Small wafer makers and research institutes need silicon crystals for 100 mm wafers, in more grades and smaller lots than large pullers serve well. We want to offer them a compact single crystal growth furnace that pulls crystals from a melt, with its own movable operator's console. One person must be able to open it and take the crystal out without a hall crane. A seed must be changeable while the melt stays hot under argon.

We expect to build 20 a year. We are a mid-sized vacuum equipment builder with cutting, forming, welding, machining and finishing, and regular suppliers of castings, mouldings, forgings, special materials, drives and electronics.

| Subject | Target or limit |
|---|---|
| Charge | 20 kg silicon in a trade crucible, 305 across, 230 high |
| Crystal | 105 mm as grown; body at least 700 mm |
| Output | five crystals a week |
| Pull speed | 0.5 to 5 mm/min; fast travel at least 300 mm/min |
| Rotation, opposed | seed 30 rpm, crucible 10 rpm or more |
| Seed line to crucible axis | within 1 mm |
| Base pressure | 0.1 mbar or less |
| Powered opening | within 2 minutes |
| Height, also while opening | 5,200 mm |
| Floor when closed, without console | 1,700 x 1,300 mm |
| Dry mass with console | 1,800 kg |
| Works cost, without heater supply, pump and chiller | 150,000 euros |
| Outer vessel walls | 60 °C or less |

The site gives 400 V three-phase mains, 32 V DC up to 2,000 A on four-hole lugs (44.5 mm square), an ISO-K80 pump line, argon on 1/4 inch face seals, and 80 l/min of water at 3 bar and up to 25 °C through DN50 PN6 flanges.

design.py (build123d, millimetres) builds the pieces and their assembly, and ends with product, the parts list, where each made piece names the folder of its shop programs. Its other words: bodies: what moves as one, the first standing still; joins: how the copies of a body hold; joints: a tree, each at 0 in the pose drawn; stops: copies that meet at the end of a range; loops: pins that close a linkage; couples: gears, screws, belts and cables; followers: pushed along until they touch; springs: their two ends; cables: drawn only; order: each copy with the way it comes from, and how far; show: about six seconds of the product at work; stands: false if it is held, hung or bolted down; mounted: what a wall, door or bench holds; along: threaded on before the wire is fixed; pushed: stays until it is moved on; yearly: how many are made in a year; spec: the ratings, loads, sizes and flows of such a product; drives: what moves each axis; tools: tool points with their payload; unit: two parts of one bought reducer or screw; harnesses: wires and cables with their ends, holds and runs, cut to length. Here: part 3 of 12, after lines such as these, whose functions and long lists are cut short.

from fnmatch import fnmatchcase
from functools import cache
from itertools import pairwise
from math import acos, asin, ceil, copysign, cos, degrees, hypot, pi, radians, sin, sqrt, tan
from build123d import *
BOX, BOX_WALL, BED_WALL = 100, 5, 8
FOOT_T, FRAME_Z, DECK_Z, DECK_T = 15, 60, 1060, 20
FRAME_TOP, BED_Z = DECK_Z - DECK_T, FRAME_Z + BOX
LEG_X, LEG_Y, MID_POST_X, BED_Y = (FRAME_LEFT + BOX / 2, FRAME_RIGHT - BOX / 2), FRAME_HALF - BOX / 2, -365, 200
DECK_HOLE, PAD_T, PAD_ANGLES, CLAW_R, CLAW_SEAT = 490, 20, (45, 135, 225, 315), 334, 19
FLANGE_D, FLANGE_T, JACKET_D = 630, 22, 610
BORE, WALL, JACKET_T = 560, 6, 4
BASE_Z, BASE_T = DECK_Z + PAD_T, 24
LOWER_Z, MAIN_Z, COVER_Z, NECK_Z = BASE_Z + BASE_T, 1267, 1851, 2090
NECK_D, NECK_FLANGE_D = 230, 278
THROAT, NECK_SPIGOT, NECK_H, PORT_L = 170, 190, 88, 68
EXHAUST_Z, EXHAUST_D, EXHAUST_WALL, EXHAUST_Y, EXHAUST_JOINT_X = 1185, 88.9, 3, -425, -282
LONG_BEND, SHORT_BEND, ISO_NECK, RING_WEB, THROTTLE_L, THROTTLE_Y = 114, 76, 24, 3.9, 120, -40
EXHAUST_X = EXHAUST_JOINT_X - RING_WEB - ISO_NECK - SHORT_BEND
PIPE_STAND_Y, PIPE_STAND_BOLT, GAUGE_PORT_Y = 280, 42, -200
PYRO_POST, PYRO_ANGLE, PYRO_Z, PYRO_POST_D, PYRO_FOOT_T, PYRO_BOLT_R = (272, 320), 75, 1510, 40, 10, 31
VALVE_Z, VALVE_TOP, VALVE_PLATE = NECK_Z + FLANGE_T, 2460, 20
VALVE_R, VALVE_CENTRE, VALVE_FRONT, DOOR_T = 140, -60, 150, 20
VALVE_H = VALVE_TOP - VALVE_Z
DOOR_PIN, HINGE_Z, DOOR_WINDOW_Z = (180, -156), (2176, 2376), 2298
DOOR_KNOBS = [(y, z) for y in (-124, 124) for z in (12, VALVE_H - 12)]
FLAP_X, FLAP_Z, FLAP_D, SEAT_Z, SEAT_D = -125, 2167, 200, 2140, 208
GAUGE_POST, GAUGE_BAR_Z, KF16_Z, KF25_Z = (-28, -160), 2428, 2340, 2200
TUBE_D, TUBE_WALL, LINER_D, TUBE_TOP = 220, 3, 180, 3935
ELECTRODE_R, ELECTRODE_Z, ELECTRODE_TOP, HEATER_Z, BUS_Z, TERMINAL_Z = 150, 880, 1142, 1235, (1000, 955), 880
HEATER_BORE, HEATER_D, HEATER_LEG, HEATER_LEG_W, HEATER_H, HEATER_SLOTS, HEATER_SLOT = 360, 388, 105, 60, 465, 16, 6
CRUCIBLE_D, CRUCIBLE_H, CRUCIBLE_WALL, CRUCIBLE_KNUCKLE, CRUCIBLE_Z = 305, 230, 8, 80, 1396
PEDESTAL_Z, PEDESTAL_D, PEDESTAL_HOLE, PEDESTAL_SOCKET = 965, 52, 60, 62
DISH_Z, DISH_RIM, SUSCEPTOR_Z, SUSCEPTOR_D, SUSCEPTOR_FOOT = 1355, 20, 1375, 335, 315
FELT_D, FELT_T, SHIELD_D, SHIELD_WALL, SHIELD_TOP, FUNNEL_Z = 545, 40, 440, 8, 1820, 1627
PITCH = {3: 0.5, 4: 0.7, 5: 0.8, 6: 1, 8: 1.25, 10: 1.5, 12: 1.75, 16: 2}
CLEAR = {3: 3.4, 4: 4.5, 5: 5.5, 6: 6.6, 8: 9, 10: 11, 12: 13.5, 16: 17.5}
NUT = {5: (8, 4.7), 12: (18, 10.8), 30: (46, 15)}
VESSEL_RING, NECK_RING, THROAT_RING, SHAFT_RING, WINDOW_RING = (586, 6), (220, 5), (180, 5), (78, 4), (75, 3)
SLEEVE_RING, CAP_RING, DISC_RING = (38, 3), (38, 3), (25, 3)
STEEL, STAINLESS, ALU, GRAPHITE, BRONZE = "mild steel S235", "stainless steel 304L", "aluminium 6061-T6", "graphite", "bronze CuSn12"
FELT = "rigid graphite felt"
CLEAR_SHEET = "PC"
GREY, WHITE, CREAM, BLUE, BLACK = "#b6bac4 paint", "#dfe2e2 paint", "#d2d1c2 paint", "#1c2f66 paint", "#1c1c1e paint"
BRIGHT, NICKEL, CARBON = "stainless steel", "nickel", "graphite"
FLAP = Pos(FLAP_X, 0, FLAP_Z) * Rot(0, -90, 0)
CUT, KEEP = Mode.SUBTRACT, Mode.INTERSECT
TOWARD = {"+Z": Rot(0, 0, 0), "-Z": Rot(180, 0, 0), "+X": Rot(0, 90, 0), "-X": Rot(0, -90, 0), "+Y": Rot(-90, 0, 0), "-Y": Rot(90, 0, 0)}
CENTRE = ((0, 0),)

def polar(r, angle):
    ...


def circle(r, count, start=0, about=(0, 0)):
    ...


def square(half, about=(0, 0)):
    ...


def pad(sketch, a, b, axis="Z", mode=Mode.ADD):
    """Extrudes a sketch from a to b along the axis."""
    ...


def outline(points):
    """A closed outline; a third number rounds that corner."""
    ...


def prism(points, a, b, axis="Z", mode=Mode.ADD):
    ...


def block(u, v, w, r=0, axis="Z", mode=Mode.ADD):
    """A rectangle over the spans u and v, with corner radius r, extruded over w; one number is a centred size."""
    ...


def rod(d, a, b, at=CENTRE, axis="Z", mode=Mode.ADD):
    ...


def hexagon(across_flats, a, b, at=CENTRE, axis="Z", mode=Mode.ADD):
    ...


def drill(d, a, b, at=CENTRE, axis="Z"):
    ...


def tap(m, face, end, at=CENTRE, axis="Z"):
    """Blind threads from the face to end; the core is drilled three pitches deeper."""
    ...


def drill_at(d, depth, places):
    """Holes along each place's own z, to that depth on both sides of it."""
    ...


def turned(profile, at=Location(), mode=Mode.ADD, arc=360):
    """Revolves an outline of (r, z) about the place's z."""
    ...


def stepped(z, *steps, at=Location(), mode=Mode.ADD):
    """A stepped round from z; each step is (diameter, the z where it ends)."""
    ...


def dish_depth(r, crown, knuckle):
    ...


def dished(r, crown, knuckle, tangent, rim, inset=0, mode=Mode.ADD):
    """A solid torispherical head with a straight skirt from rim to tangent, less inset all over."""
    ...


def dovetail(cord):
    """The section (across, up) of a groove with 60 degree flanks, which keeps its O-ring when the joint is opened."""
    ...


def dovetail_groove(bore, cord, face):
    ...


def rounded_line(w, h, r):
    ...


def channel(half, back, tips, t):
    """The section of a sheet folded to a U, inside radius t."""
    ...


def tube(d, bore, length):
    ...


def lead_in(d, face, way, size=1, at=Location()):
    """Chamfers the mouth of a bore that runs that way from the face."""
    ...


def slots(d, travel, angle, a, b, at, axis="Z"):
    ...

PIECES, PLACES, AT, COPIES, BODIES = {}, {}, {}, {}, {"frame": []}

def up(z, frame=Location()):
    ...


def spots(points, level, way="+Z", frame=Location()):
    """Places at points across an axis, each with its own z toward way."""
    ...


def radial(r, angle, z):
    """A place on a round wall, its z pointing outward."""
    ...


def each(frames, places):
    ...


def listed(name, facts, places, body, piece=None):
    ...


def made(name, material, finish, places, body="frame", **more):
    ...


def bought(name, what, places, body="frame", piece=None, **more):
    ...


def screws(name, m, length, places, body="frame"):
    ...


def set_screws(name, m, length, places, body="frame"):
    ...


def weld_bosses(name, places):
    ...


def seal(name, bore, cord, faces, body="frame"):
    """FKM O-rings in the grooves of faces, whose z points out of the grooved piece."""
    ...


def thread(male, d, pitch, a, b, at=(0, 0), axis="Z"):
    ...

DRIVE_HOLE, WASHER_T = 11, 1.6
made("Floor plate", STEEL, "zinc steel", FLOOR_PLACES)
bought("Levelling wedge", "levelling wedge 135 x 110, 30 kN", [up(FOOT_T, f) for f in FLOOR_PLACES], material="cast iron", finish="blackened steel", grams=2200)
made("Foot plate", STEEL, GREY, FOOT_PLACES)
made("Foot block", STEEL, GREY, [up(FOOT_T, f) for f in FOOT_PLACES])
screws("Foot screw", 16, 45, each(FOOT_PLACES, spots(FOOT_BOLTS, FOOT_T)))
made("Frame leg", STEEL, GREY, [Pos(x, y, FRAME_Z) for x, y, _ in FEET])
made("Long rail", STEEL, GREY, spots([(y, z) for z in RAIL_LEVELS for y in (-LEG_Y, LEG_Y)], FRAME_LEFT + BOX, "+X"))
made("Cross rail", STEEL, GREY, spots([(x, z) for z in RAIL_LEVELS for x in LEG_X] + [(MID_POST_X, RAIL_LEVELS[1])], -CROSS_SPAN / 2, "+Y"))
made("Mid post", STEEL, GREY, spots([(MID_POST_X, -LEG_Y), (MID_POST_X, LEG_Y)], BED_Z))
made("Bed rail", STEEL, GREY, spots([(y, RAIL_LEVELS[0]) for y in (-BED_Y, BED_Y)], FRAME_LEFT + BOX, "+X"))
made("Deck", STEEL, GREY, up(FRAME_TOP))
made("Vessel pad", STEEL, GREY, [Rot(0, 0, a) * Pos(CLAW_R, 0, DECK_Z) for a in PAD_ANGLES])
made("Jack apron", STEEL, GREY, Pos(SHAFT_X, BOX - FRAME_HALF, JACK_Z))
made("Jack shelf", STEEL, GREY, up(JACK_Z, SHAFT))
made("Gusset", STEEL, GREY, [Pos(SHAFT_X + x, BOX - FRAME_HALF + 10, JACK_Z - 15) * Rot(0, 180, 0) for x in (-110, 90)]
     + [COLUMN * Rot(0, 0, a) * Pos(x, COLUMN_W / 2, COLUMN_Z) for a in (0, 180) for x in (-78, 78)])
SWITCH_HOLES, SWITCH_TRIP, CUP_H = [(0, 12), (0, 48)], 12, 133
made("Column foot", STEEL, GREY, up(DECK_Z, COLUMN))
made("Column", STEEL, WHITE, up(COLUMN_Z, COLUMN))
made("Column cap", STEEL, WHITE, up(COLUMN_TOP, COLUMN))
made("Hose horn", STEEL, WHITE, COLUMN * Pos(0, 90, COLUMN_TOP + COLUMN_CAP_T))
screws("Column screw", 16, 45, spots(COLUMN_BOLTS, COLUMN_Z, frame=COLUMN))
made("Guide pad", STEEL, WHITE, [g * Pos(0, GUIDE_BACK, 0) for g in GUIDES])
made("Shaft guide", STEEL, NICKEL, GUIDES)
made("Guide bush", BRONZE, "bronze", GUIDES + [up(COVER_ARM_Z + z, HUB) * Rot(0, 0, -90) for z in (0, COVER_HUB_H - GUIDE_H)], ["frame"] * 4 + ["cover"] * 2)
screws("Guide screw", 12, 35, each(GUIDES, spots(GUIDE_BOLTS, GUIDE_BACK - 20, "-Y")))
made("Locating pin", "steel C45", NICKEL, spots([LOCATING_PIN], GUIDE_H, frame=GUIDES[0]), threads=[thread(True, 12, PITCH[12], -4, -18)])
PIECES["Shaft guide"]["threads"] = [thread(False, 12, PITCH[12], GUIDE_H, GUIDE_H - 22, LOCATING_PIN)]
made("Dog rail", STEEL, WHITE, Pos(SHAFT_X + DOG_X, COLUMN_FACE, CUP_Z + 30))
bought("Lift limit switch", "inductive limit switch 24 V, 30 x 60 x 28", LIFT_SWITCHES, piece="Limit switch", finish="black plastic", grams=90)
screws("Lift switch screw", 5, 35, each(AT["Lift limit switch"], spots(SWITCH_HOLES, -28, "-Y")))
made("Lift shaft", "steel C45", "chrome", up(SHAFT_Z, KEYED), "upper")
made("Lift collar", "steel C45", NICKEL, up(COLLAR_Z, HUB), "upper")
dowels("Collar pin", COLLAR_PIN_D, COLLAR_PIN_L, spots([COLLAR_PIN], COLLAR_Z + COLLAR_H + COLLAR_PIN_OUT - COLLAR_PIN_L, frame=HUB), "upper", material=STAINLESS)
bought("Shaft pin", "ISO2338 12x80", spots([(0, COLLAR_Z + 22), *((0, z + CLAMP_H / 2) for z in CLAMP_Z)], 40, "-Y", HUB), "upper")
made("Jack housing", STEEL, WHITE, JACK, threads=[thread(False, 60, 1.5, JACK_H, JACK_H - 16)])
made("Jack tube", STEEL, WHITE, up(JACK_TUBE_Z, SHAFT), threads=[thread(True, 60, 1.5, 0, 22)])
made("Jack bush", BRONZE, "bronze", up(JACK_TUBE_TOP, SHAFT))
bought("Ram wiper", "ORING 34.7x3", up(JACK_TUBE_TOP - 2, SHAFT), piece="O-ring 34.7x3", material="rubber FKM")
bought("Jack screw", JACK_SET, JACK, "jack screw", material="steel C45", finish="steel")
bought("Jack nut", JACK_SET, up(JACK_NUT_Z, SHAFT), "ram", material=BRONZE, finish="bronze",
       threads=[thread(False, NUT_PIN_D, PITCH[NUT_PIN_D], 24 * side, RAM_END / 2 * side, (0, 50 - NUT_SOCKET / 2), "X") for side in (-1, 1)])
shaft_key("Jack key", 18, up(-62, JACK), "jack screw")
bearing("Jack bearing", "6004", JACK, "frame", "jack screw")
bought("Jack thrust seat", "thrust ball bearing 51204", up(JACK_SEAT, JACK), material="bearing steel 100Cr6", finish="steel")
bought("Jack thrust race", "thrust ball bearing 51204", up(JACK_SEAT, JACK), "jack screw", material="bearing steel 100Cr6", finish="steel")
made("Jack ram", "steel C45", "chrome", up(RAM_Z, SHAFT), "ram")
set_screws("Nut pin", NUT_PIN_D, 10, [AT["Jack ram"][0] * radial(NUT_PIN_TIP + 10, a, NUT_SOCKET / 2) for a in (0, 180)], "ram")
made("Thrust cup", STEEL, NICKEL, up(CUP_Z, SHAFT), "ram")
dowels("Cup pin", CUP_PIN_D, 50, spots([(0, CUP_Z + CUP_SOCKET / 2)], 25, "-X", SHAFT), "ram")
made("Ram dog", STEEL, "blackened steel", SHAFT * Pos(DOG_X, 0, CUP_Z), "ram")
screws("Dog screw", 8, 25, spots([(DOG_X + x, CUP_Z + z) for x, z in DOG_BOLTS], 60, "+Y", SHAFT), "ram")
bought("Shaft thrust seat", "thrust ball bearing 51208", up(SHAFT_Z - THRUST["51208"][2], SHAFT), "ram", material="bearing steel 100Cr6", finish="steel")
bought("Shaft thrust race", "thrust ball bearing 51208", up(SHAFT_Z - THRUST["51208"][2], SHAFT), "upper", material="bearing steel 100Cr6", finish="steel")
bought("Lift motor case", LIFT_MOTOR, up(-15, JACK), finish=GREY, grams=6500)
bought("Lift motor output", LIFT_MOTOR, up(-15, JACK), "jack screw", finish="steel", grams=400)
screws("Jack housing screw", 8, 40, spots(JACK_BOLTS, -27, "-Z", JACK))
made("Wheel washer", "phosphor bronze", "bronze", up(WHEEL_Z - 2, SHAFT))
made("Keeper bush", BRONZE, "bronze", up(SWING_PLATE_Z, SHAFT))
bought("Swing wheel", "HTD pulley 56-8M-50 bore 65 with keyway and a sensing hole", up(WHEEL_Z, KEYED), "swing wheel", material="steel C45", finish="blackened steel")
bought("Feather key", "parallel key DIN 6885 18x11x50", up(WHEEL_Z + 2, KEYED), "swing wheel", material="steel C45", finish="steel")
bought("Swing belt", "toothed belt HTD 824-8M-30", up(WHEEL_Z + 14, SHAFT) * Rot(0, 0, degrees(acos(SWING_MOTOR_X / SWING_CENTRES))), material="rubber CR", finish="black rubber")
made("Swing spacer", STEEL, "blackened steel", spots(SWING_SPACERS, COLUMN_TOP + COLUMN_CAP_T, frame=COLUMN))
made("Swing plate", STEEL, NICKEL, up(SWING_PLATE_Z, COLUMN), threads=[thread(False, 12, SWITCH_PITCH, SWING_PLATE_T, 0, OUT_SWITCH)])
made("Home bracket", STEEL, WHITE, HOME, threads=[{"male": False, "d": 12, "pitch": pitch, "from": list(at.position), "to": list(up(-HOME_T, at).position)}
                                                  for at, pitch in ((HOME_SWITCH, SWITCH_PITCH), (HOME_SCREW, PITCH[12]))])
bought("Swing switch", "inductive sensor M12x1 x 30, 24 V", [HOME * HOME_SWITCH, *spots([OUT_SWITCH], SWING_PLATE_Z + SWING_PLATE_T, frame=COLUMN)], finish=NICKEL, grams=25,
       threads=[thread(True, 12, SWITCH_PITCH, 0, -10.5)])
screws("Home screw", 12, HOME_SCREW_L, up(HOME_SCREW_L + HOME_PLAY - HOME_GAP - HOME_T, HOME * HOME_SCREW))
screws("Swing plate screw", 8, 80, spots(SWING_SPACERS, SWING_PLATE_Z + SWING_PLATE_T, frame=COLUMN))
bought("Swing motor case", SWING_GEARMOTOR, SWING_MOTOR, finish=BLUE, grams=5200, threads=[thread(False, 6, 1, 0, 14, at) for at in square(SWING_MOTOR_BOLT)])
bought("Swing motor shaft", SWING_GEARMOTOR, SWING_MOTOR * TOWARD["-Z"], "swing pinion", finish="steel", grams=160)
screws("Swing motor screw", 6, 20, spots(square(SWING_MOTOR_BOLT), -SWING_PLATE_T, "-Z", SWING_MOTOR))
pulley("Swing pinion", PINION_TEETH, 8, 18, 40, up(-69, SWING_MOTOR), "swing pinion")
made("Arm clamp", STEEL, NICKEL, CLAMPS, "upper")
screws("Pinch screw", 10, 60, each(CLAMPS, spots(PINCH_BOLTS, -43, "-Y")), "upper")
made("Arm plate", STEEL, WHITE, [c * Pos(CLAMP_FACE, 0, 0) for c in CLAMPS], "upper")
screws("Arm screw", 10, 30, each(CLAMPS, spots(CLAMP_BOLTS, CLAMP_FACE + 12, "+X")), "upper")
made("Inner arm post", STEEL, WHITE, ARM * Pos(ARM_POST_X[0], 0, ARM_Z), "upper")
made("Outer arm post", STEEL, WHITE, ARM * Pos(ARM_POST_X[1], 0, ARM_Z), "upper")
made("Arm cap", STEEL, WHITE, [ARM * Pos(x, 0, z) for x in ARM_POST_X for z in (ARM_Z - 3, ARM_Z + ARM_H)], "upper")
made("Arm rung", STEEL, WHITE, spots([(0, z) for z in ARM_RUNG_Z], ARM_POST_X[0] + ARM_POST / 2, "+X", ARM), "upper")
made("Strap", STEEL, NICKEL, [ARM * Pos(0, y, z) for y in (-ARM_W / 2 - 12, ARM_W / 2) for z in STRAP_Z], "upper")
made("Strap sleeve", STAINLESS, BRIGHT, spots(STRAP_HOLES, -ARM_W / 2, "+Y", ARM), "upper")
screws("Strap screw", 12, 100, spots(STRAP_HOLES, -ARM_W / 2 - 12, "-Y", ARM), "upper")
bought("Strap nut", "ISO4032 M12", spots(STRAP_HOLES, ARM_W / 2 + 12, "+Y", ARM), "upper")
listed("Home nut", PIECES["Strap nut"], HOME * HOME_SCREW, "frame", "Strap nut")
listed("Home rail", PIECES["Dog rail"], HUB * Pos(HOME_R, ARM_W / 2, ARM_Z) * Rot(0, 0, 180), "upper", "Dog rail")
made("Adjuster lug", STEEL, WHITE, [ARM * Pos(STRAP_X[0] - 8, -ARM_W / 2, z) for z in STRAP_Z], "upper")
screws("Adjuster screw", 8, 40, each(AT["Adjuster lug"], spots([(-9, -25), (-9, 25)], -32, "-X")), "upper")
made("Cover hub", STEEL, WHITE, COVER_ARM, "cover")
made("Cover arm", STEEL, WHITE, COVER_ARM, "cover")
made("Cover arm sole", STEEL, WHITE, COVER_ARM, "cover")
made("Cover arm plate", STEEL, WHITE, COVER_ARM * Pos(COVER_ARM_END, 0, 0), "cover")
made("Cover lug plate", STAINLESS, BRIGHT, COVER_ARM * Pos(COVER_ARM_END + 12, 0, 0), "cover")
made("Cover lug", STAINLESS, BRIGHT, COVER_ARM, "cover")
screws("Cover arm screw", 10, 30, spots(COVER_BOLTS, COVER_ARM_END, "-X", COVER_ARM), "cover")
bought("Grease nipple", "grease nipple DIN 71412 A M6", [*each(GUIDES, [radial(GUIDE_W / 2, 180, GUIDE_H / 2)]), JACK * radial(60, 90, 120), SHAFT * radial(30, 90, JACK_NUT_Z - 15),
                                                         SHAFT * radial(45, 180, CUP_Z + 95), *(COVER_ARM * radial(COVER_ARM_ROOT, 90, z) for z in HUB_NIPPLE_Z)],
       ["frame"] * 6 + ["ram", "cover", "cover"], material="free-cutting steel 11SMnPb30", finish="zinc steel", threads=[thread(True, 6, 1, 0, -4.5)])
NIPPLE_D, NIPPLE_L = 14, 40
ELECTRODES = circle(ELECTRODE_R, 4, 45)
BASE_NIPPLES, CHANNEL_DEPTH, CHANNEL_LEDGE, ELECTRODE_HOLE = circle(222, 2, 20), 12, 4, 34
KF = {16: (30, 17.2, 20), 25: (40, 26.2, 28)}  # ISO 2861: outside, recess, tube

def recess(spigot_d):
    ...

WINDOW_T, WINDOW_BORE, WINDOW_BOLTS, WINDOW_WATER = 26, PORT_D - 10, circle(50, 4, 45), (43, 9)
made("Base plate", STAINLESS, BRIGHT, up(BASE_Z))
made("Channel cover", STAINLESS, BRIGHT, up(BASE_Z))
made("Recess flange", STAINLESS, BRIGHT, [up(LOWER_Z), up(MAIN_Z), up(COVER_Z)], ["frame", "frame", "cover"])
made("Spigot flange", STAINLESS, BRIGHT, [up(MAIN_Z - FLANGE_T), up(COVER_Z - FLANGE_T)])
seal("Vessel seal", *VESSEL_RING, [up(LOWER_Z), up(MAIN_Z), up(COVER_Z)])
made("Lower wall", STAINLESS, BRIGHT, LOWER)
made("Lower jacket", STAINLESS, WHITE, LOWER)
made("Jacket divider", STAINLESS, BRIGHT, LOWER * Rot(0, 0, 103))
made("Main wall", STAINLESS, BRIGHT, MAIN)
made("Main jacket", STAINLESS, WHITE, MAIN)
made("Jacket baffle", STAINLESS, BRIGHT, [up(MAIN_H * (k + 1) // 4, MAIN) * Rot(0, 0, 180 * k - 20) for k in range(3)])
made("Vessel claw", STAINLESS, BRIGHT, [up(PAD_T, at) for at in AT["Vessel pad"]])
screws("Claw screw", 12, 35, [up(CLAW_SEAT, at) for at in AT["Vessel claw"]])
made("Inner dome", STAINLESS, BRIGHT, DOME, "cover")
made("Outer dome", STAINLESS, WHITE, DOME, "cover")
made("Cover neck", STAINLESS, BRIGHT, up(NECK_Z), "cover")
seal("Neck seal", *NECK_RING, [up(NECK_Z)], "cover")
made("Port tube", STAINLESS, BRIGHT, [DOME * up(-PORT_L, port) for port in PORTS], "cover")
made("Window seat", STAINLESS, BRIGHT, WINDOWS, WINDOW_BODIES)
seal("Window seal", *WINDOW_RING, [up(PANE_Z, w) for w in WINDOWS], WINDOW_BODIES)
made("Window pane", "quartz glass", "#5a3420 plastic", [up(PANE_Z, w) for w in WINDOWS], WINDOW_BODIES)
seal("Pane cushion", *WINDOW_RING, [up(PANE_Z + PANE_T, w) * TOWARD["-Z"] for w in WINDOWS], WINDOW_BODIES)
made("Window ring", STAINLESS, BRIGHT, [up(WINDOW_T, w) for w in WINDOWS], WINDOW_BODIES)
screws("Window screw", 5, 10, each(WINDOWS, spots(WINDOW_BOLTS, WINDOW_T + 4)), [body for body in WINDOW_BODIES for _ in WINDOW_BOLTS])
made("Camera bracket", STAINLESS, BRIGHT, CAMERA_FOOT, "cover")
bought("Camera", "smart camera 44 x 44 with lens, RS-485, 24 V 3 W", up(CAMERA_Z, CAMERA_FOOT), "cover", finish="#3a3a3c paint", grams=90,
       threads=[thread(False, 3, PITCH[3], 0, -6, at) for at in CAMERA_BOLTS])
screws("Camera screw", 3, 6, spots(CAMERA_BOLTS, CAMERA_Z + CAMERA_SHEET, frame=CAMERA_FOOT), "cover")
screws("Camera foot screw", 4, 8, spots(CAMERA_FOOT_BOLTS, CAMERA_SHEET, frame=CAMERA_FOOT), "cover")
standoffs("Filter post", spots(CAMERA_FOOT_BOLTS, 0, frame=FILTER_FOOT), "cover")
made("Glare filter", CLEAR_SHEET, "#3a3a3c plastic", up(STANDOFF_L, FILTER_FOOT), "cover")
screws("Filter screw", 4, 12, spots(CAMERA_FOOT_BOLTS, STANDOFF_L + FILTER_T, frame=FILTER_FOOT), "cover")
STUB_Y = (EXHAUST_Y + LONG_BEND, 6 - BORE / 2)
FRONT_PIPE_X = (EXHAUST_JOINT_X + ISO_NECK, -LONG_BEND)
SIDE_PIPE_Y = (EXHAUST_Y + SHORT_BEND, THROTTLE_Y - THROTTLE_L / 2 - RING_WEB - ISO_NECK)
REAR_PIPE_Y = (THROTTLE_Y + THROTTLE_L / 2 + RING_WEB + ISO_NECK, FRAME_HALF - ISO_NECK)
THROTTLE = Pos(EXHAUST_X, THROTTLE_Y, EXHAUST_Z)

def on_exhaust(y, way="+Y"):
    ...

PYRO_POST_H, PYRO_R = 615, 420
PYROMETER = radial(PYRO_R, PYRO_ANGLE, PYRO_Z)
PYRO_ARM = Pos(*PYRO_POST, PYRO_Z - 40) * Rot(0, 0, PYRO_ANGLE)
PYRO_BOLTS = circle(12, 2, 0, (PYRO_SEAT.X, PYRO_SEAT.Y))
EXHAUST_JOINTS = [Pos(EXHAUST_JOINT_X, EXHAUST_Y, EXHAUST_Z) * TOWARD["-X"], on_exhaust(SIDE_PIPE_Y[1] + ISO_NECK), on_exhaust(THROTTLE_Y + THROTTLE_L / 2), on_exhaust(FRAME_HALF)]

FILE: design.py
PUMP_VALVE = up(RING_WEB, EXHAUST_JOINTS[3]) * Rot(0, 0, 90)
DULL = "#77787a paint"
made("Exhaust stub", STAINLESS, DULL, Pos(0, STUB_Y[0], EXHAUST_Z) * TOWARD["+Y"])
bought("Long elbow", "butt-weld elbow 88.9 x 3, R114", Pos(-LONG_BEND, STUB_Y[0], EXHAUST_Z) * Rot(0, 0, -90), material=STAINLESS, finish=DULL)
made("Front pipe", STAINLESS, DULL, Pos(FRONT_PIPE_X[0], EXHAUST_Y, EXHAUST_Z) * TOWARD["+X"])
bought("Short elbow", "butt-weld elbow 88.9 x 3, R76", Pos(EXHAUST_X + SHORT_BEND, SIDE_PIPE_Y[0], EXHAUST_Z) * Rot(0, 0, 180), material=STAINLESS, finish=BRIGHT)
made("Side pipe", STAINLESS, BRIGHT, on_exhaust(SIDE_PIPE_Y[0]))
made("Rear pipe", STAINLESS, BRIGHT, on_exhaust(REAR_PIPE_Y[0]))
made("Exhaust flange", STAINLESS, BRIGHT, [EXHAUST_JOINTS[0] * TOWARD["-Z"], up(RING_WEB, EXHAUST_JOINTS[0]), EXHAUST_JOINTS[1] * TOWARD["-Z"],
                                          up(RING_WEB, EXHAUST_JOINTS[2]), EXHAUST_JOINTS[3] * TOWARD["-Z"]])
bought("Exhaust ring", "centring ring ISO80 with FKM O-ring", EXHAUST_JOINTS, material=STAINLESS, finish="blackened steel")
bought("Claw clamp", "double claw clamp ISO-K M8", each(EXHAUST_JOINTS, [Pos(0, 0, RING_WEB / 2) * Rot(0, 0, a) for a in PAD_ANGLES]), material=STAINLESS, finish=BRIGHT)
listed("Claw clamp jaw", PIECES["Claw clamp"], [at * TOWARD["-Z"] for at in AT["Claw clamp"]], "frame")
THROTTLE_VALVE = "sealing butterfly valve ISO-K80 with stepper actuator 24 V 20 W, 2.5 N m"
bought("Throttle body", THROTTLE_VALVE, THROTTLE, finish=BLACK, grams=3400)
bought("Throttle vane", THROTTLE_VALVE, THROTTLE, "throttle", finish=BRIGHT, grams=200)
# The throttle stays where it is when the mains fail; this valve then springs shut and vents the stopped pump
bought("Pump valve", "vacuum safety angle valve ISO-K80, normally shut, solenoid pilot 24 V 3 W", PUMP_VALVE, finish="aluminium", grams=4000)
made("Pipe stand", STAINLESS, BRIGHT, Pos(EXHAUST_X, PIPE_STAND_Y, DECK_Z))
screws("Pipe stand screw", 8, 25, spots(circle(PIPE_STAND_BOLT, 2), 12, frame=AT["Pipe stand"][0]))
made("Pyrometer foot", STEEL, WHITE, Pos(*PYRO_POST, DECK_Z))
made("Pyrometer post", STEEL, WHITE, Pos(*PYRO_POST, DECK_Z + PYRO_FOOT_T))
bought("Post plug", "tube plug 40 x 3", Pos(*PYRO_POST, DECK_Z + PYRO_FOOT_T + PYRO_POST_H), material="LDPE", finish="grey plastic")
screws("Pyrometer foot screw", 8, 25, spots(circle(PYRO_BOLT_R, 4, 45, PYRO_POST), DECK_Z + PYRO_FOOT_T))
made("Pyrometer arm", ALU, "aluminium", PYRO_ARM)
set_screws("Pyrometer arm screw", 6, 10, spots([(0, 7.5)], -30, "-Y", PYRO_ARM))
bought("Pyrometer", "pyrometer 750 to 2000 C, 24 V 2 W", PYROMETER, finish=BLACK, grams=450, threads=[thread(False, 5, PITCH[5], 25, 15, (0, z), "X") for z in (-12, 12)])
screws("Pyrometer screw", 5, 20, spots(PYRO_BOLTS, 0, "-Z", PYRO_ARM))


# ---------------------------------------------------------------- electrodes and bus plates
SLEEVE_T, NUT_T = 6, NUT[30][1]
ELECTRODE_PLACES = [Rot(0, 0, 45 + 90 * k) * Pos(ELECTRODE_R, 0, 0) for k in range(4)]
ELECTRODE_L, ELECTRODE_SEAT = ELECTRODE_TOP - ELECTRODE_Z, LOWER_Z + SLEEVE_T - ELECTRODE_Z
STUD_D, STUD_PITCH, STUD_L, STEM_SEAL_D, STEM_SEAL_Z = 30, 2, 20, 25.3, ELECTRODE_SEAT - 9
ELECTRODE_SHOULDER, ELECTRODE_BORE_L, LANCE_L = ELECTRODE_L - STUD_L, ELECTRODE_L - 10, ELECTRODE_L - 22
OUTLET_Z, TAIL_L, ELBOW_Z, ELBOW_L = 28, 32, -18, 36
# The two poles pass side by side under the rear rail, 40 apart, and end behind it under a hood
BUS_T, BUS_W, BUS_X, BUS_BEND_Y, LUG_Y, LUG_PITCH = 10, 100, 70, 290, 500, 44.5  # NEMA four-hole pad
RAIL_UNDERSIDE, BOSS_H, INSULATOR_D = FRAME_TOP - BOX, 10, 30
INSULATOR_H, INSULATORS = RAIL_UNDERSIDE - BOSS_H - TERMINAL_Z - BUS_T, [(BUS_X, LEG_Y), (-BUS_X, LEG_Y)]
HOOD_HALF, HOOD_Y, HOOD_H, HOOD_T, HOOD_WASHER = 150, (335, 620), 100, 3, (18, 6.4, WASHER_T)
HOOD_BOLTS = [(x, LEG_Y + y) for x in (-133, 133) for y in (-22, 22)]
# The water passes electrodes 3, 4, 1 and 2 in turn: each outlet faces the next, each inlet the one before
ELECTRODE_OUTLETS, ELECTRODE_INLETS = ([Pos(*at, ELECTRODE_Z) * Rot(0, 0, a) for at, a in zip(ELECTRODES, turns)] for turns in ((180, 90, 0, 90), (270, 0, 180, 180)))


def make_electrode():
    """The copper ends below the top of the bottom felt. Water rises in the lance into its stud, and leaves at the side."""
    with BuildPart() as p:
        stepped(0, (28, 45), (30, STEM_SEAL_Z - 2), (STEM_SEAL_D, STEM_SEAL_Z + 2), (30, ELECTRODE_SEAT), (56, ELECTRODE_SHOULDER), (STUD_D - 3, ELECTRODE_SHOULDER + 3), (STUD_D, ELECTRODE_L))
        stepped(0, (16, 14), (14.5, ELECTRODE_BORE_L), mode=CUT)
        drill(10, 0, 15, [(0, OUTLET_Z)], "X")
    return p.part


def make_lance(length):
    """A swivel elbow M16 x 1.5 with its dip tube."""
    with BuildPart() as p:
        stepped(ELBOW_Z - 10, (18, -8), (16, 12), (10, length))
        hexagon(22, -8, 0)
        rod(12, 0, ELBOW_L, [(0, ELBOW_Z)], "X")
        drill(8, ELBOW_Z - 5, length)
        drill(7, 0, ELBOW_L, [(0, ELBOW_Z)], "X")
    return p.part


def make_hose_tail():
    with BuildPart() as p:
        stepped(-6, (10, 0), (12, TAIL_L))
        hexagon(14, 0, 6)
        drill(7, -6, TAIL_L)
    return p.part


def make_electrode_sleeve():
    with BuildPart() as p:
        stepped(-11, (ELECTRODE_HOLE - 0.1, 0), (60, SLEEVE_T))
        drill(30.1, -11, SLEEVE_T)
        lead_in(30.1, SLEEVE_T, -1)
    return p.part


def bus_plate(side, level):
    """Joins two opposite electrodes; its tail is cranked down, and takes the supply's cable lugs on both faces."""
    t, r, x, low, root = BUS_T, 1.5 * BUS_T, side * BUS_X, TERMINAL_Z - level, 200
    with BuildSketch(mode=Mode.PRIVATE) as plan:
        Circle(118)
        SlotCenterToCenter(2 * ELECTRODE_R, 64, rotation=45 * side)
        with Locations((x, root)):
            Rectangle(BUS_W, 110, align=(Align.CENTER, Align.MAX))
        fillet([v for v in plan.vertices() if hypot(v.X, v.Y) < 125], 3)
    pad(plan.sketch, 0, t)
    prism([(root, 0), (BUS_BEND_Y - t, 0, r), (BUS_BEND_Y - t, low, r + t), (LUG_Y + 45, low), (LUG_Y + 45, low + t), (BUS_BEND_Y, low + t, r), (BUS_BEND_Y, t, r + t), (root, t)],
          x - BUS_W / 2, x + BUS_W / 2, "X")
    drill(140, 0, t)
    drill(30.5, 0, t, circle(ELECTRODE_R, 2, 45 * side))
    drill(CLEAR[12], low, low + t, square(LUG_PITCH / 2, (x, LUG_Y)))
    drill(CLEAR[6], low, low + t, [(x, LEG_Y)])


def make_bus_plate():
    with BuildPart() as p:
        bus_plate(1, BUS_Z[0])
    return p.part


def make_lower_bus_plate():
    with BuildPart() as p:
        bus_plate(-1, BUS_Z[1])
    return p.part


def make_bus_insulator():
    with BuildPart() as p:
        stepped(-INSULATOR_H, (INSULATOR_D - 4, 0), (6, 8))
        hexagon(INSULATOR_D, 12 - INSULATOR_H, -12)
        drill(6, -INSULATOR_H, 13 - INSULATOR_H)
    return p.part


def make_terminal_hood():
    """Slides on from behind once the lugs are bolted; the cables leave at its open end."""
    with BuildPart() as p:
        prism(channel(HOOD_HALF, 0, -HOOD_H, HOOD_T), *HOOD_Y, "Y")
        slots(INSULATOR_D, 2 * (LEG_Y - HOOD_Y[0]), 90, -HOOD_T, 0, [(x, HOOD_Y[0]) for x, _ in INSULATORS])
        drill(CLEAR[6], -HOOD_T, 0, HOOD_BOLTS)
    return p.part


made("Electrode", "copper", "copper", ELECTRODE_OUTLETS,
     threads=[thread(True, 30, 1.5, 45, 195), thread(True, STUD_D, STUD_PITCH, ELECTRODE_L, ELECTRODE_SHOULDER + 3), thread(False, 16, 1.5, 0, 14), thread(False, 10, 1, 14, 7, (0, OUTLET_Z), "X")])
made("Electrode sleeve", "PTFE", "white plastic", [up(LOWER_Z, e) for e in ELECTRODE_PLACES] + [up(BASE_Z, e) * TOWARD["-Z"] for e in ELECTRODE_PLACES])
seal("Sleeve seal", *SLEEVE_RING, [up(LOWER_Z, e) for e in ELECTRODE_PLACES])
bought("Electrode seal", "ORING 25x3", spots(ELECTRODES, ELECTRODE_Z + STEM_SEAL_Z), piece="O-ring 25x3", material="rubber FKM")
bought("Electrode nut", "ISO4035 M30x1.5", [up(z, e) * TOWARD["-Z"] for levels in ((BASE_Z - SLEEVE_T,) * 2, [z + BUS_T + NUT_T for z in BUS_Z], BUS_Z)
                                            for z, e in zip(2 * levels, ELECTRODE_PLACES)], material="brass CW617N", finish="brass")
made("Bus plate", "copper", "tin", up(BUS_Z[0]))
made("Lower bus plate", "copper", "tin", up(BUS_Z[1]))
weld_bosses("Rail boss", spots(INSULATORS + HOOD_BOLTS, RAIL_UNDERSIDE, "-Z"))
HOOD = up(RAIL_UNDERSIDE - BOSS_H)
bought("Bus insulator", f"polyester stand-off insulator M6 x {INSULATOR_H}, male and female", spots(INSULATORS, 0, frame=HOOD), finish="#8c2820 plastic", grams=60,
       threads=[thread(True, 6, PITCH[6], 0, 8), thread(False, 6, PITCH[6], -INSULATOR_H, 13 - INSULATOR_H)])
screws("Insulator screw", 6, 20, spots(INSULATORS, TERMINAL_Z, "-Z"))
made("Terminal hood", CLEAR_SHEET, "clear", HOOD)
bought("Hood washer", "wide washer ISO 7093 M6", spots(HOOD_BOLTS, -HOOD_T, "-Z", HOOD), material=STEEL, finish="zinc steel")
screws("Hood screw", 6, 12, [up(WASHER_T, at) for at in AT["Hood washer"]])
bought("Electrode lance", f"swivel hose elbow M16x1.5 with dip tube 10 x 1 x {LANCE_L}", ELECTRODE_INLETS, material="brass C360", finish="brass", threads=[thread(True, 16, 1.5, 0, 12)])
bought("Electrode tail", "hose tail M10x1 for 12 mm hose", each(ELECTRODE_OUTLETS, [radial(14, 0, OUTLET_Z)]), material="brass C360", finish="brass", threads=[thread(True, 10, 1, 0, -6)])


# ---------------------------------------------------------------- hot zone
TRAY_Z, TRAY_H, TRAY_FLOOR, SHIELD_LAP, SHIELD_BORE = LOWER_Z + FELT_T, 82, 6, 6, SHIELD_D - 2 * SHIELD_WALL
SHIELD_Z, ELECTRODE_POST_Z = TRAY_Z + TRAY_H - SHIELD_LAP, ELECTRODE_TOP - STUD_L
ELECTRODE_POST_D, ELECTRODE_POST_L, STUD_HOLE_L, HEATER_BOLT_DEPTH = 50, HEATER_Z - ELECTRODE_POST_Z, STUD_L + 8, 26
QUARTZ_D, QUARTZ_BORE, QUARTZ_L, QUARTZ_HOLE = 66, 61, HEATER_Z - LOWER_Z - 5, 68
TRAY_COLLARS = [(76, PEDESTAL_HOLE, CENTRE), (80, QUARTZ_HOLE, ELECTRODES)]  # outside, bore, places
CRUCIBLE_FORM = (CRUCIBLE_D / 2, CRUCIBLE_D, CRUCIBLE_KNUCKLE)
CRUCIBLE_TANGENT = dish_depth(*CRUCIBLE_FORM) - 1
HEATER_SLOT_ROWS = [(0, HEATER_LEG + 35, HEATER_H + 10), (180 / HEATER_SLOTS, HEATER_LEG - 10, HEATER_H - 35)]
# The gas leaves over the tray's rim: through the shield, down a channel in the felt, and out to the exhaust
SHIELD_WINDOW, FELT_WINDOW = ([(-42, -30), (42, -30), (42, high, 20), (-42, high, 20)] for high in (66, 80))
FELT_CHANNEL, FELT_CHANNEL_H = [(-60, -180), (-60, -256, 16), (60, -256, 16), (60, -180)], 146
FUNNEL_LIP, FUNNEL_MOUTH, FUNNEL_D, FUNNEL_BRIM, FUNNEL_T = 150, 286, 296, 330, 10
SIGHT_HOLE, SUSCEPTOR_GAP = radial(FELT_D / 2, PYRO_ANGLE, PYRO_Z - TRAY_Z), 0.4


def make_bottom_felt():
    with BuildPart() as p:
        tube(FELT_D, PEDESTAL_HOLE, FELT_T)
        drill(QUARTZ_HOLE, 0, FELT_T, ELECTRODES)
    return p.part


def make_spill_tray():
    """Holds 8.9 litres, where the whole melt is 7.9; collars as high as its rim keep a spill from shaft and electrodes."""
    with BuildPart() as p:
        stepped(0, (SHIELD_D, TRAY_H - SHIELD_LAP), (SHIELD_D - SHIELD_WALL - 0.4, TRAY_H))
        drill(SHIELD_BORE, TRAY_FLOOR, TRAY_H)
        for outside, bore, places in TRAY_COLLARS:
            rod(outside, 0, TRAY_H, places)
            drill(bore, 0, TRAY_H, places)
    return p.part


def make_electrode_post():
    """Screws onto the copper's stud, and takes the current up through felt and tray in a quartz sleeve."""
    with BuildPart() as p:
        rod(ELECTRODE_POST_D, 0, ELECTRODE_POST_L)
        stepped(0, (STUD_D, STUD_L + 2), (STUD_D + 0.5, STUD_HOLE_L), mode=CUT)
        tap(16, ELECTRODE_POST_L, ELECTRODE_POST_L - HEATER_BOLT_DEPTH)
    return p.part


def make_heat_shield():
    with BuildPart() as p:
        tube(SHIELD_D, SHIELD_BORE, SHIELD_TOP - SHIELD_Z)
        drill(SHIELD_D - SHIELD_WALL, 0, SHIELD_LAP)
        prism(SHIELD_WINDOW, -SHIELD_D, 0, "Y", CUT)
    return p.part


def make_side_felt():
    with BuildPart() as p:
        tube(FELT_D, SHIELD_D + 1, SHIELD_TOP - TRAY_Z)
        prism(FELT_WINDOW, -FELT_D, 0, "Y", CUT)
        prism(FELT_CHANNEL, 0, FELT_CHANNEL_H, mode=CUT)
        drill_at(20, 60, [SIGHT_HOLE])
    return p.part

def make_heater():
    """Four meanders of eight pickets in parallel: 17 milliohms, 60 kW at 32 V."""
    with BuildPart() as p:
        turned([(ELECTRODE_R - 26, 0), (HEATER_D / 2, 0), (HEATER_D / 2, HEATER_H), (HEATER_BORE / 2, HEATER_H), (HEATER_BORE / 2, 25), (ELECTRODE_R - 26, 25)])
        for x, y in square(HEATER_LEG_W / 2):
            block((x, copysign(HEATER_D, x)), (y, copysign(HEATER_D, y)), (0, HEATER_LEG), mode=CUT)
        for start, low, high in HEATER_SLOT_ROWS:
            with BuildSketch(*[Plane.YZ.rotated((0, 0, start + 360 * k / HEATER_SLOTS)).offset(HEATER_BORE / 2 - 5) for k in range(HEATER_SLOTS)]):
                with Locations((0, (low + high) / 2)):
                    SlotOverall(high - low, HEATER_SLOT, rotation=90)
            extrude(amount=25, mode=CUT)
        drill(CLEAR[16], 0, 25, circle(ELECTRODE_R, 4))
    return p.part


def make_heater_bolt():
    with BuildPart() as p:
        stepped(-47, (16, 0), (36, 16))
        block(40, 5, (10, 16), mode=CUT)
    return p.part


def make_pedestal():
    r, top = PEDESTAL_D / 2, DISH_Z - PEDESTAL_Z
    with BuildPart() as p:
        turned([(0, 0), (r, 0), (r, top - 40), (39, top - 15), (39, top), (0, top)])
        rod(49.9, top, top + 11)
        drill(36, 0, PEDESTAL_SOCKET)
    return p.part


def make_crucible_dish():
    """Its rim is the ring that ties the susceptor's three segments together."""
    floor, r, seat = SUSCEPTOR_Z - DISH_Z, SUSCEPTOR_D / 2, SUSCEPTOR_FOOT / 2 + 0.2
    with BuildPart() as p:
        turned([(0, 12), (25, 12), (25, 0), (60, 0), (125, 10), (r, 10), (r, floor + DISH_RIM), (seat, floor + DISH_RIM), (seat, floor), (0, floor)])
    return p.part


def make_susceptor_segment():
    """Its foot reaches beyond the crucible's wall, so that its own weight and the melt's hold it upright."""
    seat = CRUCIBLE_Z - SUSCEPTOR_Z
    rim = seat + CRUCIBLE_H - 12
    with BuildPart() as p:
        stepped(0, (SUSCEPTOR_FOOT, DISH_RIM + 1), (SUSCEPTOR_D, rim))
        dished(*CRUCIBLE_FORM, seat + CRUCIBLE_TANGENT, rim, -0.5, CUT)
        rod(80, 0, seat)
        prism([(SUSCEPTOR_GAP + x, y) for x, y in ((0, 0), polar(400, -60), polar(400, 60))], 0, rim, mode=KEEP)
    return p.part


def make_crucible():
    with BuildPart() as p:
        dished(*CRUCIBLE_FORM, CRUCIBLE_TANGENT, CRUCIBLE_H)
        dished(*CRUCIBLE_FORM, CRUCIBLE_TANGENT, CRUCIBLE_H, CRUCIBLE_WALL, CUT)
        drill(100, -5, 0)
    return p.part


def make_top_ring():
    with BuildPart() as p:
        stepped(-5, (SHIELD_BORE - 0.6, 0), (FELT_D, 15))
        drill(FUNNEL_D + 1, -5, 15)
    return p.part


def make_top_felt():
    with BuildPart() as p:
        tube(FELT_D, FUNNEL_BRIM + 2, 40)
    return p.part


def make_funnel_shield():
    """Its lip is 76 above the rim of the lowered crucible, where 20 kg of chunks stand 62 above it at most. Once they have melted, the crucible rises until the melt is 30 under the lip."""
    high, lip, r, brim = SHIELD_TOP + 15 - FUNNEL_Z, FUNNEL_LIP / 2, FUNNEL_D / 2, FUNNEL_BRIM / 2
    with BuildPart() as p:
        turned([(lip, 0), (lip + FUNNEL_T, 0), (r, high - 5), (r, high), (brim, high), (brim, high + FUNNEL_T), (FUNNEL_MOUTH / 2, high + FUNNEL_T)])
    return p.part


made("Bottom felt", FELT, CARBON, up(LOWER_Z))
made("Spill tray", GRAPHITE, CARBON, up(TRAY_Z))
made("Heat shield", GRAPHITE, CARBON, up(SHIELD_Z))
made("Side felt", FELT, CARBON, up(TRAY_Z))
made("Electrode post", GRAPHITE, CARBON, spots(ELECTRODES, ELECTRODE_POST_Z),
     threads=[thread(False, STUD_D, STUD_PITCH, 0, STUD_L + 2), thread(False, 16, PITCH[16], ELECTRODE_POST_L, ELECTRODE_POST_L - HEATER_BOLT_DEPTH)])
bought("Quartz sleeve", f"fused quartz tube {QUARTZ_D} x {QUARTZ_BORE}, {QUARTZ_L} long", spots(ELECTRODES, LOWER_Z), material="quartz glass", finish="white plastic")
made("Heater", GRAPHITE, CARBON, up(HEATER_Z) * Rot(0, 0, 45))
made("Heater bolt", GRAPHITE, CARBON, spots(ELECTRODES, HEATER_Z + 25), threads=[thread(True, 16, 2, -20, -47)])
made("Pedestal", GRAPHITE, CARBON, up(PEDESTAL_Z), "crucible")
made("Crucible dish", GRAPHITE, CARBON, up(DISH_Z), "crucible")
made("Susceptor segment", GRAPHITE, CARBON, [up(SUSCEPTOR_Z) * Rot(0, 0, 120 * k + 30) for k in range(3)], "crucible")
bought("Crucible", "fused quartz crucible 12 inch, 305 x 230", up(CRUCIBLE_Z), "crucible", material="quartz glass", finish="white plastic")
made("Top ring", GRAPHITE, CARBON, up(SHIELD_TOP))
made("Top felt", FELT, CARBON, up(SHIELD_TOP + 15))
made("Funnel shield", GRAPHITE, CARBON, up(FUNNEL_Z))


# ---------------------------------------------------------------- isolation valve: a jacketed box with a door, and a flap inside
VALVE, VALVE_WALL_H = up(VALVE_Z), VALVE_H - 2 * VALVE_PLATE
VALVE_WALLS = up(VALVE_PLATE, VALVE)
VALVE_BACK = Pos(VALVE_CENTRE, 0, -VALVE_Z - VALVE_PLATE)
GAUGE_PORT, RELIEF_PORT = (VALVE_BACK * radial(VALVE_R, 190, z) for z in (KF16_Z, KF25_Z))
ROUGHING_PORT = VALVE_BACK * Pos(120, VALVE_R, 2259) * TOWARD["+Y"]
VALVE_PORTS = {16: [GAUGE_PORT], 25: [ROUGHING_PORT, RELIEF_PORT]}
VALVE_NIPPLES = spots([(80, VALVE_Z + 40), (80, VALVE_TOP - 40)], VALVE_R, "+Y", VALVE_BACK)
DOOR_SEAL, DOOR_FACE = (224, 284, 30), VALVE_FRONT + DOOR_T
DOOR_OPENING = [(102 * side, z, 20) for side in (-1, 1) for z in (42, VALVE_H - 42)[::side]]
DOOR_SEAL_ENTRY = (0, (VALVE_H + DOOR_SEAL[1]) / 2)
FLAP_AXIS, FLAP_BOSS_Y = Pos(FLAP_X, 0, FLAP_Z) * TOWARD["+Y"], (60, 152)
FLAP_PIVOT = FLAP * Pos(-FLAP_X, 0, 0) * TOWARD["+Y"]
FLAP_BOSS_D, FLAP_PORT = 44, VALVE_WALLS.inverse() * up(VALVE_R, FLAP_AXIS)
FLAP_BOLTS, FLAP_DROP, FLAP_SHAFT_D = circle(27.5, 4, 45), FLAP_Z - SEAT_Z, 15.95
FLAP_WASHER_D, FLAP_WASHER_T, FLAP_HEAD_D, FLAP_HEAD_ROOM, FLAP_SEAL_L, FLAP_BUSH_L = 36, 2, 24, 12, 7, 25
FLAP_WASHER_Y = FLAP_BOSS_Y[1] - FLAP_HEAD_ROOM
FLAP_SEAL_Y = FLAP_WASHER_Y - 2 * FLAP_SEAL_L
VALVE_GAP, BAFFLE_Z, DOOR_SWITCH_Z = 10, (2222, 2296, 2370), 2370
JACKET_STAY_D, JACKET_STAY_L = 10, WALL + VALVE_GAP + JACKET_T
JACKET_STAYS = [at for y, way in ((-VALVE_R, "-Y"), (VALVE_R, "+Y")) for at in spots([(x, z) for x in (-40, 30, 100) for z in (108, 204)], y, way)]
FLAP_SHIELD_D, FLAP_SHIELD_T, FLAP_SHIELDS = THROAT - 10, 1, 2
FLAP_SHIELD_PITCH = FLAP_SHIELD_T + 2 * WASHER_T


def valve_plan(r, high, mode=Mode.ADD):
    with BuildSketch(mode=Mode.PRIVATE) as s:
        with BuildLine():
            Polyline((VALVE_CENTRE, -r), (VALVE_FRONT, -r), (VALVE_FRONT, r), (VALVE_CENTRE, r))
            CenterArc((VALVE_CENTRE, 0), r, 90, 180)
        make_face()
    pad(s.sketch, 0, high, mode=mode)


def valve_shell(r, t):
    valve_plan(r, VALVE_WALL_H)
    valve_plan(r - t, VALVE_WALL_H, CUT)
    drill_at(FLAP_BOSS_D, VALVE_R, [FLAP_PORT])
    drill_at(JACKET_STAY_D, JACKET_STAY_L, JACKET_STAYS)
    for size, places in VALVE_PORTS.items():
        drill_at(KF[size][2], 30, places)


def make_valve_flange():
    """Sits on the cover's neck below and is the flap's seat above."""
    with BuildPart() as p:
        stepped(0, (NECK_FLANGE_D, FLANGE_T), (SEAT_D, SEAT_Z - NECK_Z))
        drill(THROAT, 0, SEAT_Z - NECK_Z)
        recess(NECK_SPIGOT)
        dovetail_groove(*THROAT_RING, SEAT_Z - NECK_Z)
    return p.part


def make_valve_floor():
    with BuildPart() as p:
        valve_plan(VALVE_R, VALVE_PLATE)
        drill(SEAT_D, 0, VALVE_PLATE)
    return p.part


def make_valve_roof():
    x, y = GAUGE_POST
    with BuildPart() as p:
        valve_plan(VALVE_R, VALVE_PLATE)
        block((x - 14, x + 14), (y + 14, 0), (0, VALVE_PLATE))
        drill(LINER_D, 0, VALVE_PLATE)
        tap(8, y + 14, y + 32, [(x, VALVE_PLATE / 2)], "Y")
    return p.part


def make_valve_wall():
    with BuildPart() as p:
        valve_shell(VALVE_R - JACKET_T - VALVE_GAP, WALL)
    return p.part


def make_valve_jacket():
    with BuildPart() as p:
        valve_shell(VALVE_R, JACKET_T)
        drill_at(NIPPLE_D, 8, VALVE_NIPPLES)
    return p.part


def make_jacket_stay():
    """Ties the flat sides of wall and jacket against the water's pressure; it is welded from inside and outside, and dressed flush."""
    with BuildPart() as p:
        rod(JACKET_STAY_D, -JACKET_STAY_L, 0)
    return p.part


def make_valve_baffle():
    """Welded to the wall before the jacket goes on. It turns the water at its short leg; the first and last turn lie opposite the nipples."""
    with BuildPart() as p:
        valve_plan(VALVE_R - JACKET_T, WALL)
        valve_plan(VALVE_R - JACKET_T - VALVE_GAP, WALL, CUT)
        block((VALVE_FRONT - 30, VALVE_FRONT), (0, VALVE_R), (0, WALL), mode=CUT)
    return p.part


def cord_groove(w, h, r, cord, face, about=(0, 0), axis="Z"):
    with BuildSketch(mode=Mode.PRIVATE) as s:
        with Locations(about):
            RectangleRounded(w + 1.3 * cord, h + 1.3 * cord, r + 0.65 * cord)
            RectangleRounded(w - 1.3 * cord, h - 1.3 * cord, r - 0.65 * cord, mode=CUT)
    pad(s.sketch, face - 0.75 * cord, face, axis, CUT)


def door_seal_line():
    return Plane.YZ.offset(DOOR_T) * Pos(0, VALVE_H / 2) * rounded_line(*DOOR_SEAL)


def make_door_frame():
    with BuildPart() as p:
        block(2 * VALVE_R, (0, VALVE_H), (0, DOOR_T), axis="X")
        prism(DOOR_OPENING, 0, DOOR_T, "X", CUT)
        path = door_seal_line()
        sweep(Plane(path @ 0, x_dir=(1, 0, 0), z_dir=path % 0) * outline([(v, u) for u, v in dovetail(5)]), path, mode=CUT)
        drill(CLEAR[8], DOOR_T - 3.75, DOOR_T, [DOOR_SEAL_ENTRY], "X")  # the dovetail cutter enters here
        tap(8, DOOR_T, DOOR_T - 12, DOOR_KNOBS, "X")  # blind, as the jacket's water stands behind the frame
        tap(5, VALVE_R, VALVE_R - 9, [(DOOR_T / 2, DOOR_SWITCH_Z - VALVE_Z + z) for _, z in SWITCH_HOLES], "Y")
    return p.part


def make_door():
    with BuildPart() as p:
        block((-VALVE_R, VALVE_R - 1), (0, VALVE_H), (0, DOOR_T), 8, "X")
        drill(WINDOW_BORE, 0, DOOR_T, [(0, DOOR_WINDOW_Z - VALVE_Z)], "X")
        drill(CLEAR[8], 0, DOOR_T, DOOR_KNOBS, "X")
    return p.part


def make_door_flag():
    """With the door shut it stands 3 from the inductive switch and covers 30 of it."""
    with BuildPart() as p:
        block((0, 29), 30, (0, 6), axis="X")
    return p.part


def make_frame_knuckle():
    with BuildPart() as p:
        prism([(12, -12, 11), (12, 12, 11), (-6, 12, 12), (-14, 16), (-50, 16), (-50, 0), (-36, -12)], 0, 30)
        drill(9.97, 0, 30)
    return p.part


def make_door_knuckle():
    """Its heel meets the frame when the door is open by 120 degrees."""
    with BuildPart() as p:
        prism([(10, -26, 4), (10, 16), (-10, 16), (-10, -14.6), (0, -31.9, 2)], 0, 20)
        drill(10.2, 0, 20)
    return p.part


def make_door_knob():
    with BuildPart() as p:
        stepped(-30, (8, 0), (16, 5), (28, 18))
        drill(7, 5, 18, circle(15.5, 6))
    return p.part


def make_flap():
    """It rocks two degrees each way on its pin, so that it meets the seat's ring all round."""
    with BuildPart() as p:
        stepped(0, (FLAP_D, 12), (30, FLAP_DROP - 8.5), (16, FLAP_DROP + 8))
        drill(4.97, -8, 8, [(0, FLAP_DROP)], "Y")
        tap(8, 0, 14)
    return p.part


def make_flap_shield():
    """Two of these, polished, hang in the throat under the shut flap, and keep the melt's radiation from it and its O-ring."""
    with BuildPart() as p:
        tube(FLAP_SHIELD_D, CLEAR[8], FLAP_SHIELD_T)
    return p.part


def make_flap_arm():
    with BuildPart() as p:
        half = [(-16, 16, 15), (10, 16, 10), (24, 8, 12), (15 - FLAP_X, 8)]
        prism(half + [(x, -z, *r) for x, z, *r in half[::-1]], -15, 15, "Y")
        drill(16, -15, 15, axis="Y")
        drill(5, -16, 16)
        drill(17, -8, 8, [(-FLAP_X, 0)])
        drill(CLEAR[5], -15, 15, [(-FLAP_X, 0)], "Y")
    return p.part


def make_flap_shaft(journal=FLAP_SHAFT_D):
    """Its head bears on the washer when the vacuum draws it in."""
    end = FLAP_BOSS_Y[1] - 0.5
    with BuildPart() as p:
        stepped(-15, (journal, FLAP_WASHER_Y + FLAP_WASHER_T), (FLAP_HEAD_D, end))
        chamfer(p.edges().sort_by(Axis.Z)[0], 1)
        drill(4.97, -8, 8, axis="X")
        block(12, 5, (end - 10, end), 2.4, mode=CUT)
    return p.part


def make_flap_washer():
    with BuildPart() as p:
        tube(FLAP_WASHER_D - 0.4, 16.5, FLAP_WASHER_T)
    return p.part


def make_flap_boss():
    start, end = FLAP_BOSS_Y
    with BuildPart() as p:
        stepped(start, (FLAP_BOSS_D, end - 10), (68, end))
        stepped(start, (22, FLAP_SEAL_Y), (30, FLAP_WASHER_Y), (FLAP_WASHER_D, end), mode=CUT)
        drill(4, end - 10, end, FLAP_BOLTS)
    return p.part


def make_flap_motor_case():
    with BuildPart() as p:
        stepped(0, (68, 6), (42, 55), (40, 115))
        drill(14.2, 0, 10)
        drill(CLEAR[4], 0, 6, FLAP_BOLTS)
    return p.part


def make_flap_motor_shaft():
    with BuildPart() as p:
        rod(14, 0, 10)
        block(11.98, 4.98, (-10.4, 0), 2.4)
    return p.part


GAUGE_POST_Z, GAUGE_BAR_L = 2408, 330
GAUGE_SCREW_Z = VALVE_TOP - VALVE_PLATE / 2 - GAUGE_POST_Z


def make_gauge_post():
    """Its bar takes a telescope, which is no part of the machine, to check the crystal's diameter through the port below."""
    with BuildPart() as p:
        turned([(0, 0), (18, 0), (18, 142), (15, 146), (7, 146), (7, 156), (0, 156)])
        block(40, (14, 20), (GAUGE_SCREW_Z - VALVE_PLATE / 2, GAUGE_SCREW_Z + VALVE_PLATE / 2), mode=CUT)
        drill(CLEAR[8], -18, 18, [(0, GAUGE_SCREW_Z)], "Y")
        drill(14, -18, 1, [(0, GAUGE_SCREW_Z)], "Y")
        drill(16, -18, 18, [(0, GAUGE_BAR_Z - GAUGE_POST_Z)], "X")
        drill(6, 0, GAUGE_BAR_Z - GAUGE_POST_Z)
    return p.part


def make_gauge_bar():
    with BuildPart() as p:
        rod(16, 0, GAUGE_BAR_L)
    return p.part


made("Valve flange", STAINLESS, BRIGHT, up(NECK_Z), "upper")
made("Valve floor", STAINLESS, WHITE, VALVE, "upper")
made("Valve roof", STAINLESS, WHITE, up(VALVE_TOP - VALVE_PLATE), "upper")
made("Valve wall", STAINLESS, BRIGHT, VALVE_WALLS, "upper")
made("Valve jacket", STAINLESS, WHITE, VALVE_WALLS, "upper")
made("Valve baffle", STAINLESS, BRIGHT, [up(-WALL / 2, up(z) * Rot(180 * k, 0, 0)) for k, z in enumerate(BAFFLE_Z, 1)], "upper")
made("Jacket stay", STAINLESS, WHITE, each([VALVE_WALLS], JACKET_STAYS), "upper")
made("Door frame", STAINLESS, WHITE, Pos(VALVE_FRONT, 0, VALVE_Z), "upper")
made("Door", STAINLESS, WHITE, Pos(DOOR_FACE, 0, VALVE_Z), "door")
bought("Door seal", "O-ring 302 x 5 FKM", Pos(DOOR_FACE - 0.375 * 5, 0, VALVE_Z + VALVE_H / 2) * TOWARD["+X"] * Rot(0, 0, 90), "upper", material="rubber FKM", finish="black rubber")
made("Frame knuckle", STAINLESS, BRIGHT, [Pos(*DOOR_PIN, HINGE_Z[0]), Pos(*DOOR_PIN, HINGE_Z[1] - 10)], "upper")
made("Door knuckle", STAINLESS, BRIGHT, [Pos(*DOOR_PIN, HINGE_Z[0] - 20.5), Pos(*DOOR_PIN, HINGE_Z[1] + 20)], "door")
listed("Door switch", PIECES["Limit switch"], Pos(VALVE_FRONT + DOOR_T / 2, VALVE_R, DOOR_SWITCH_Z) * Rot(0, 0, 180), "upper", "Limit switch")
screws("Door switch screw", 5, 35, spots(SWITCH_HOLES, -28, "-Y", AT["Door switch"][0]), "upper")
made("Door flag", STAINLESS, WHITE, Pos(VALVE_FRONT + DOOR_T / 2 + 18, VALVE_R - 1, DOOR_SWITCH_Z + 30), "door")
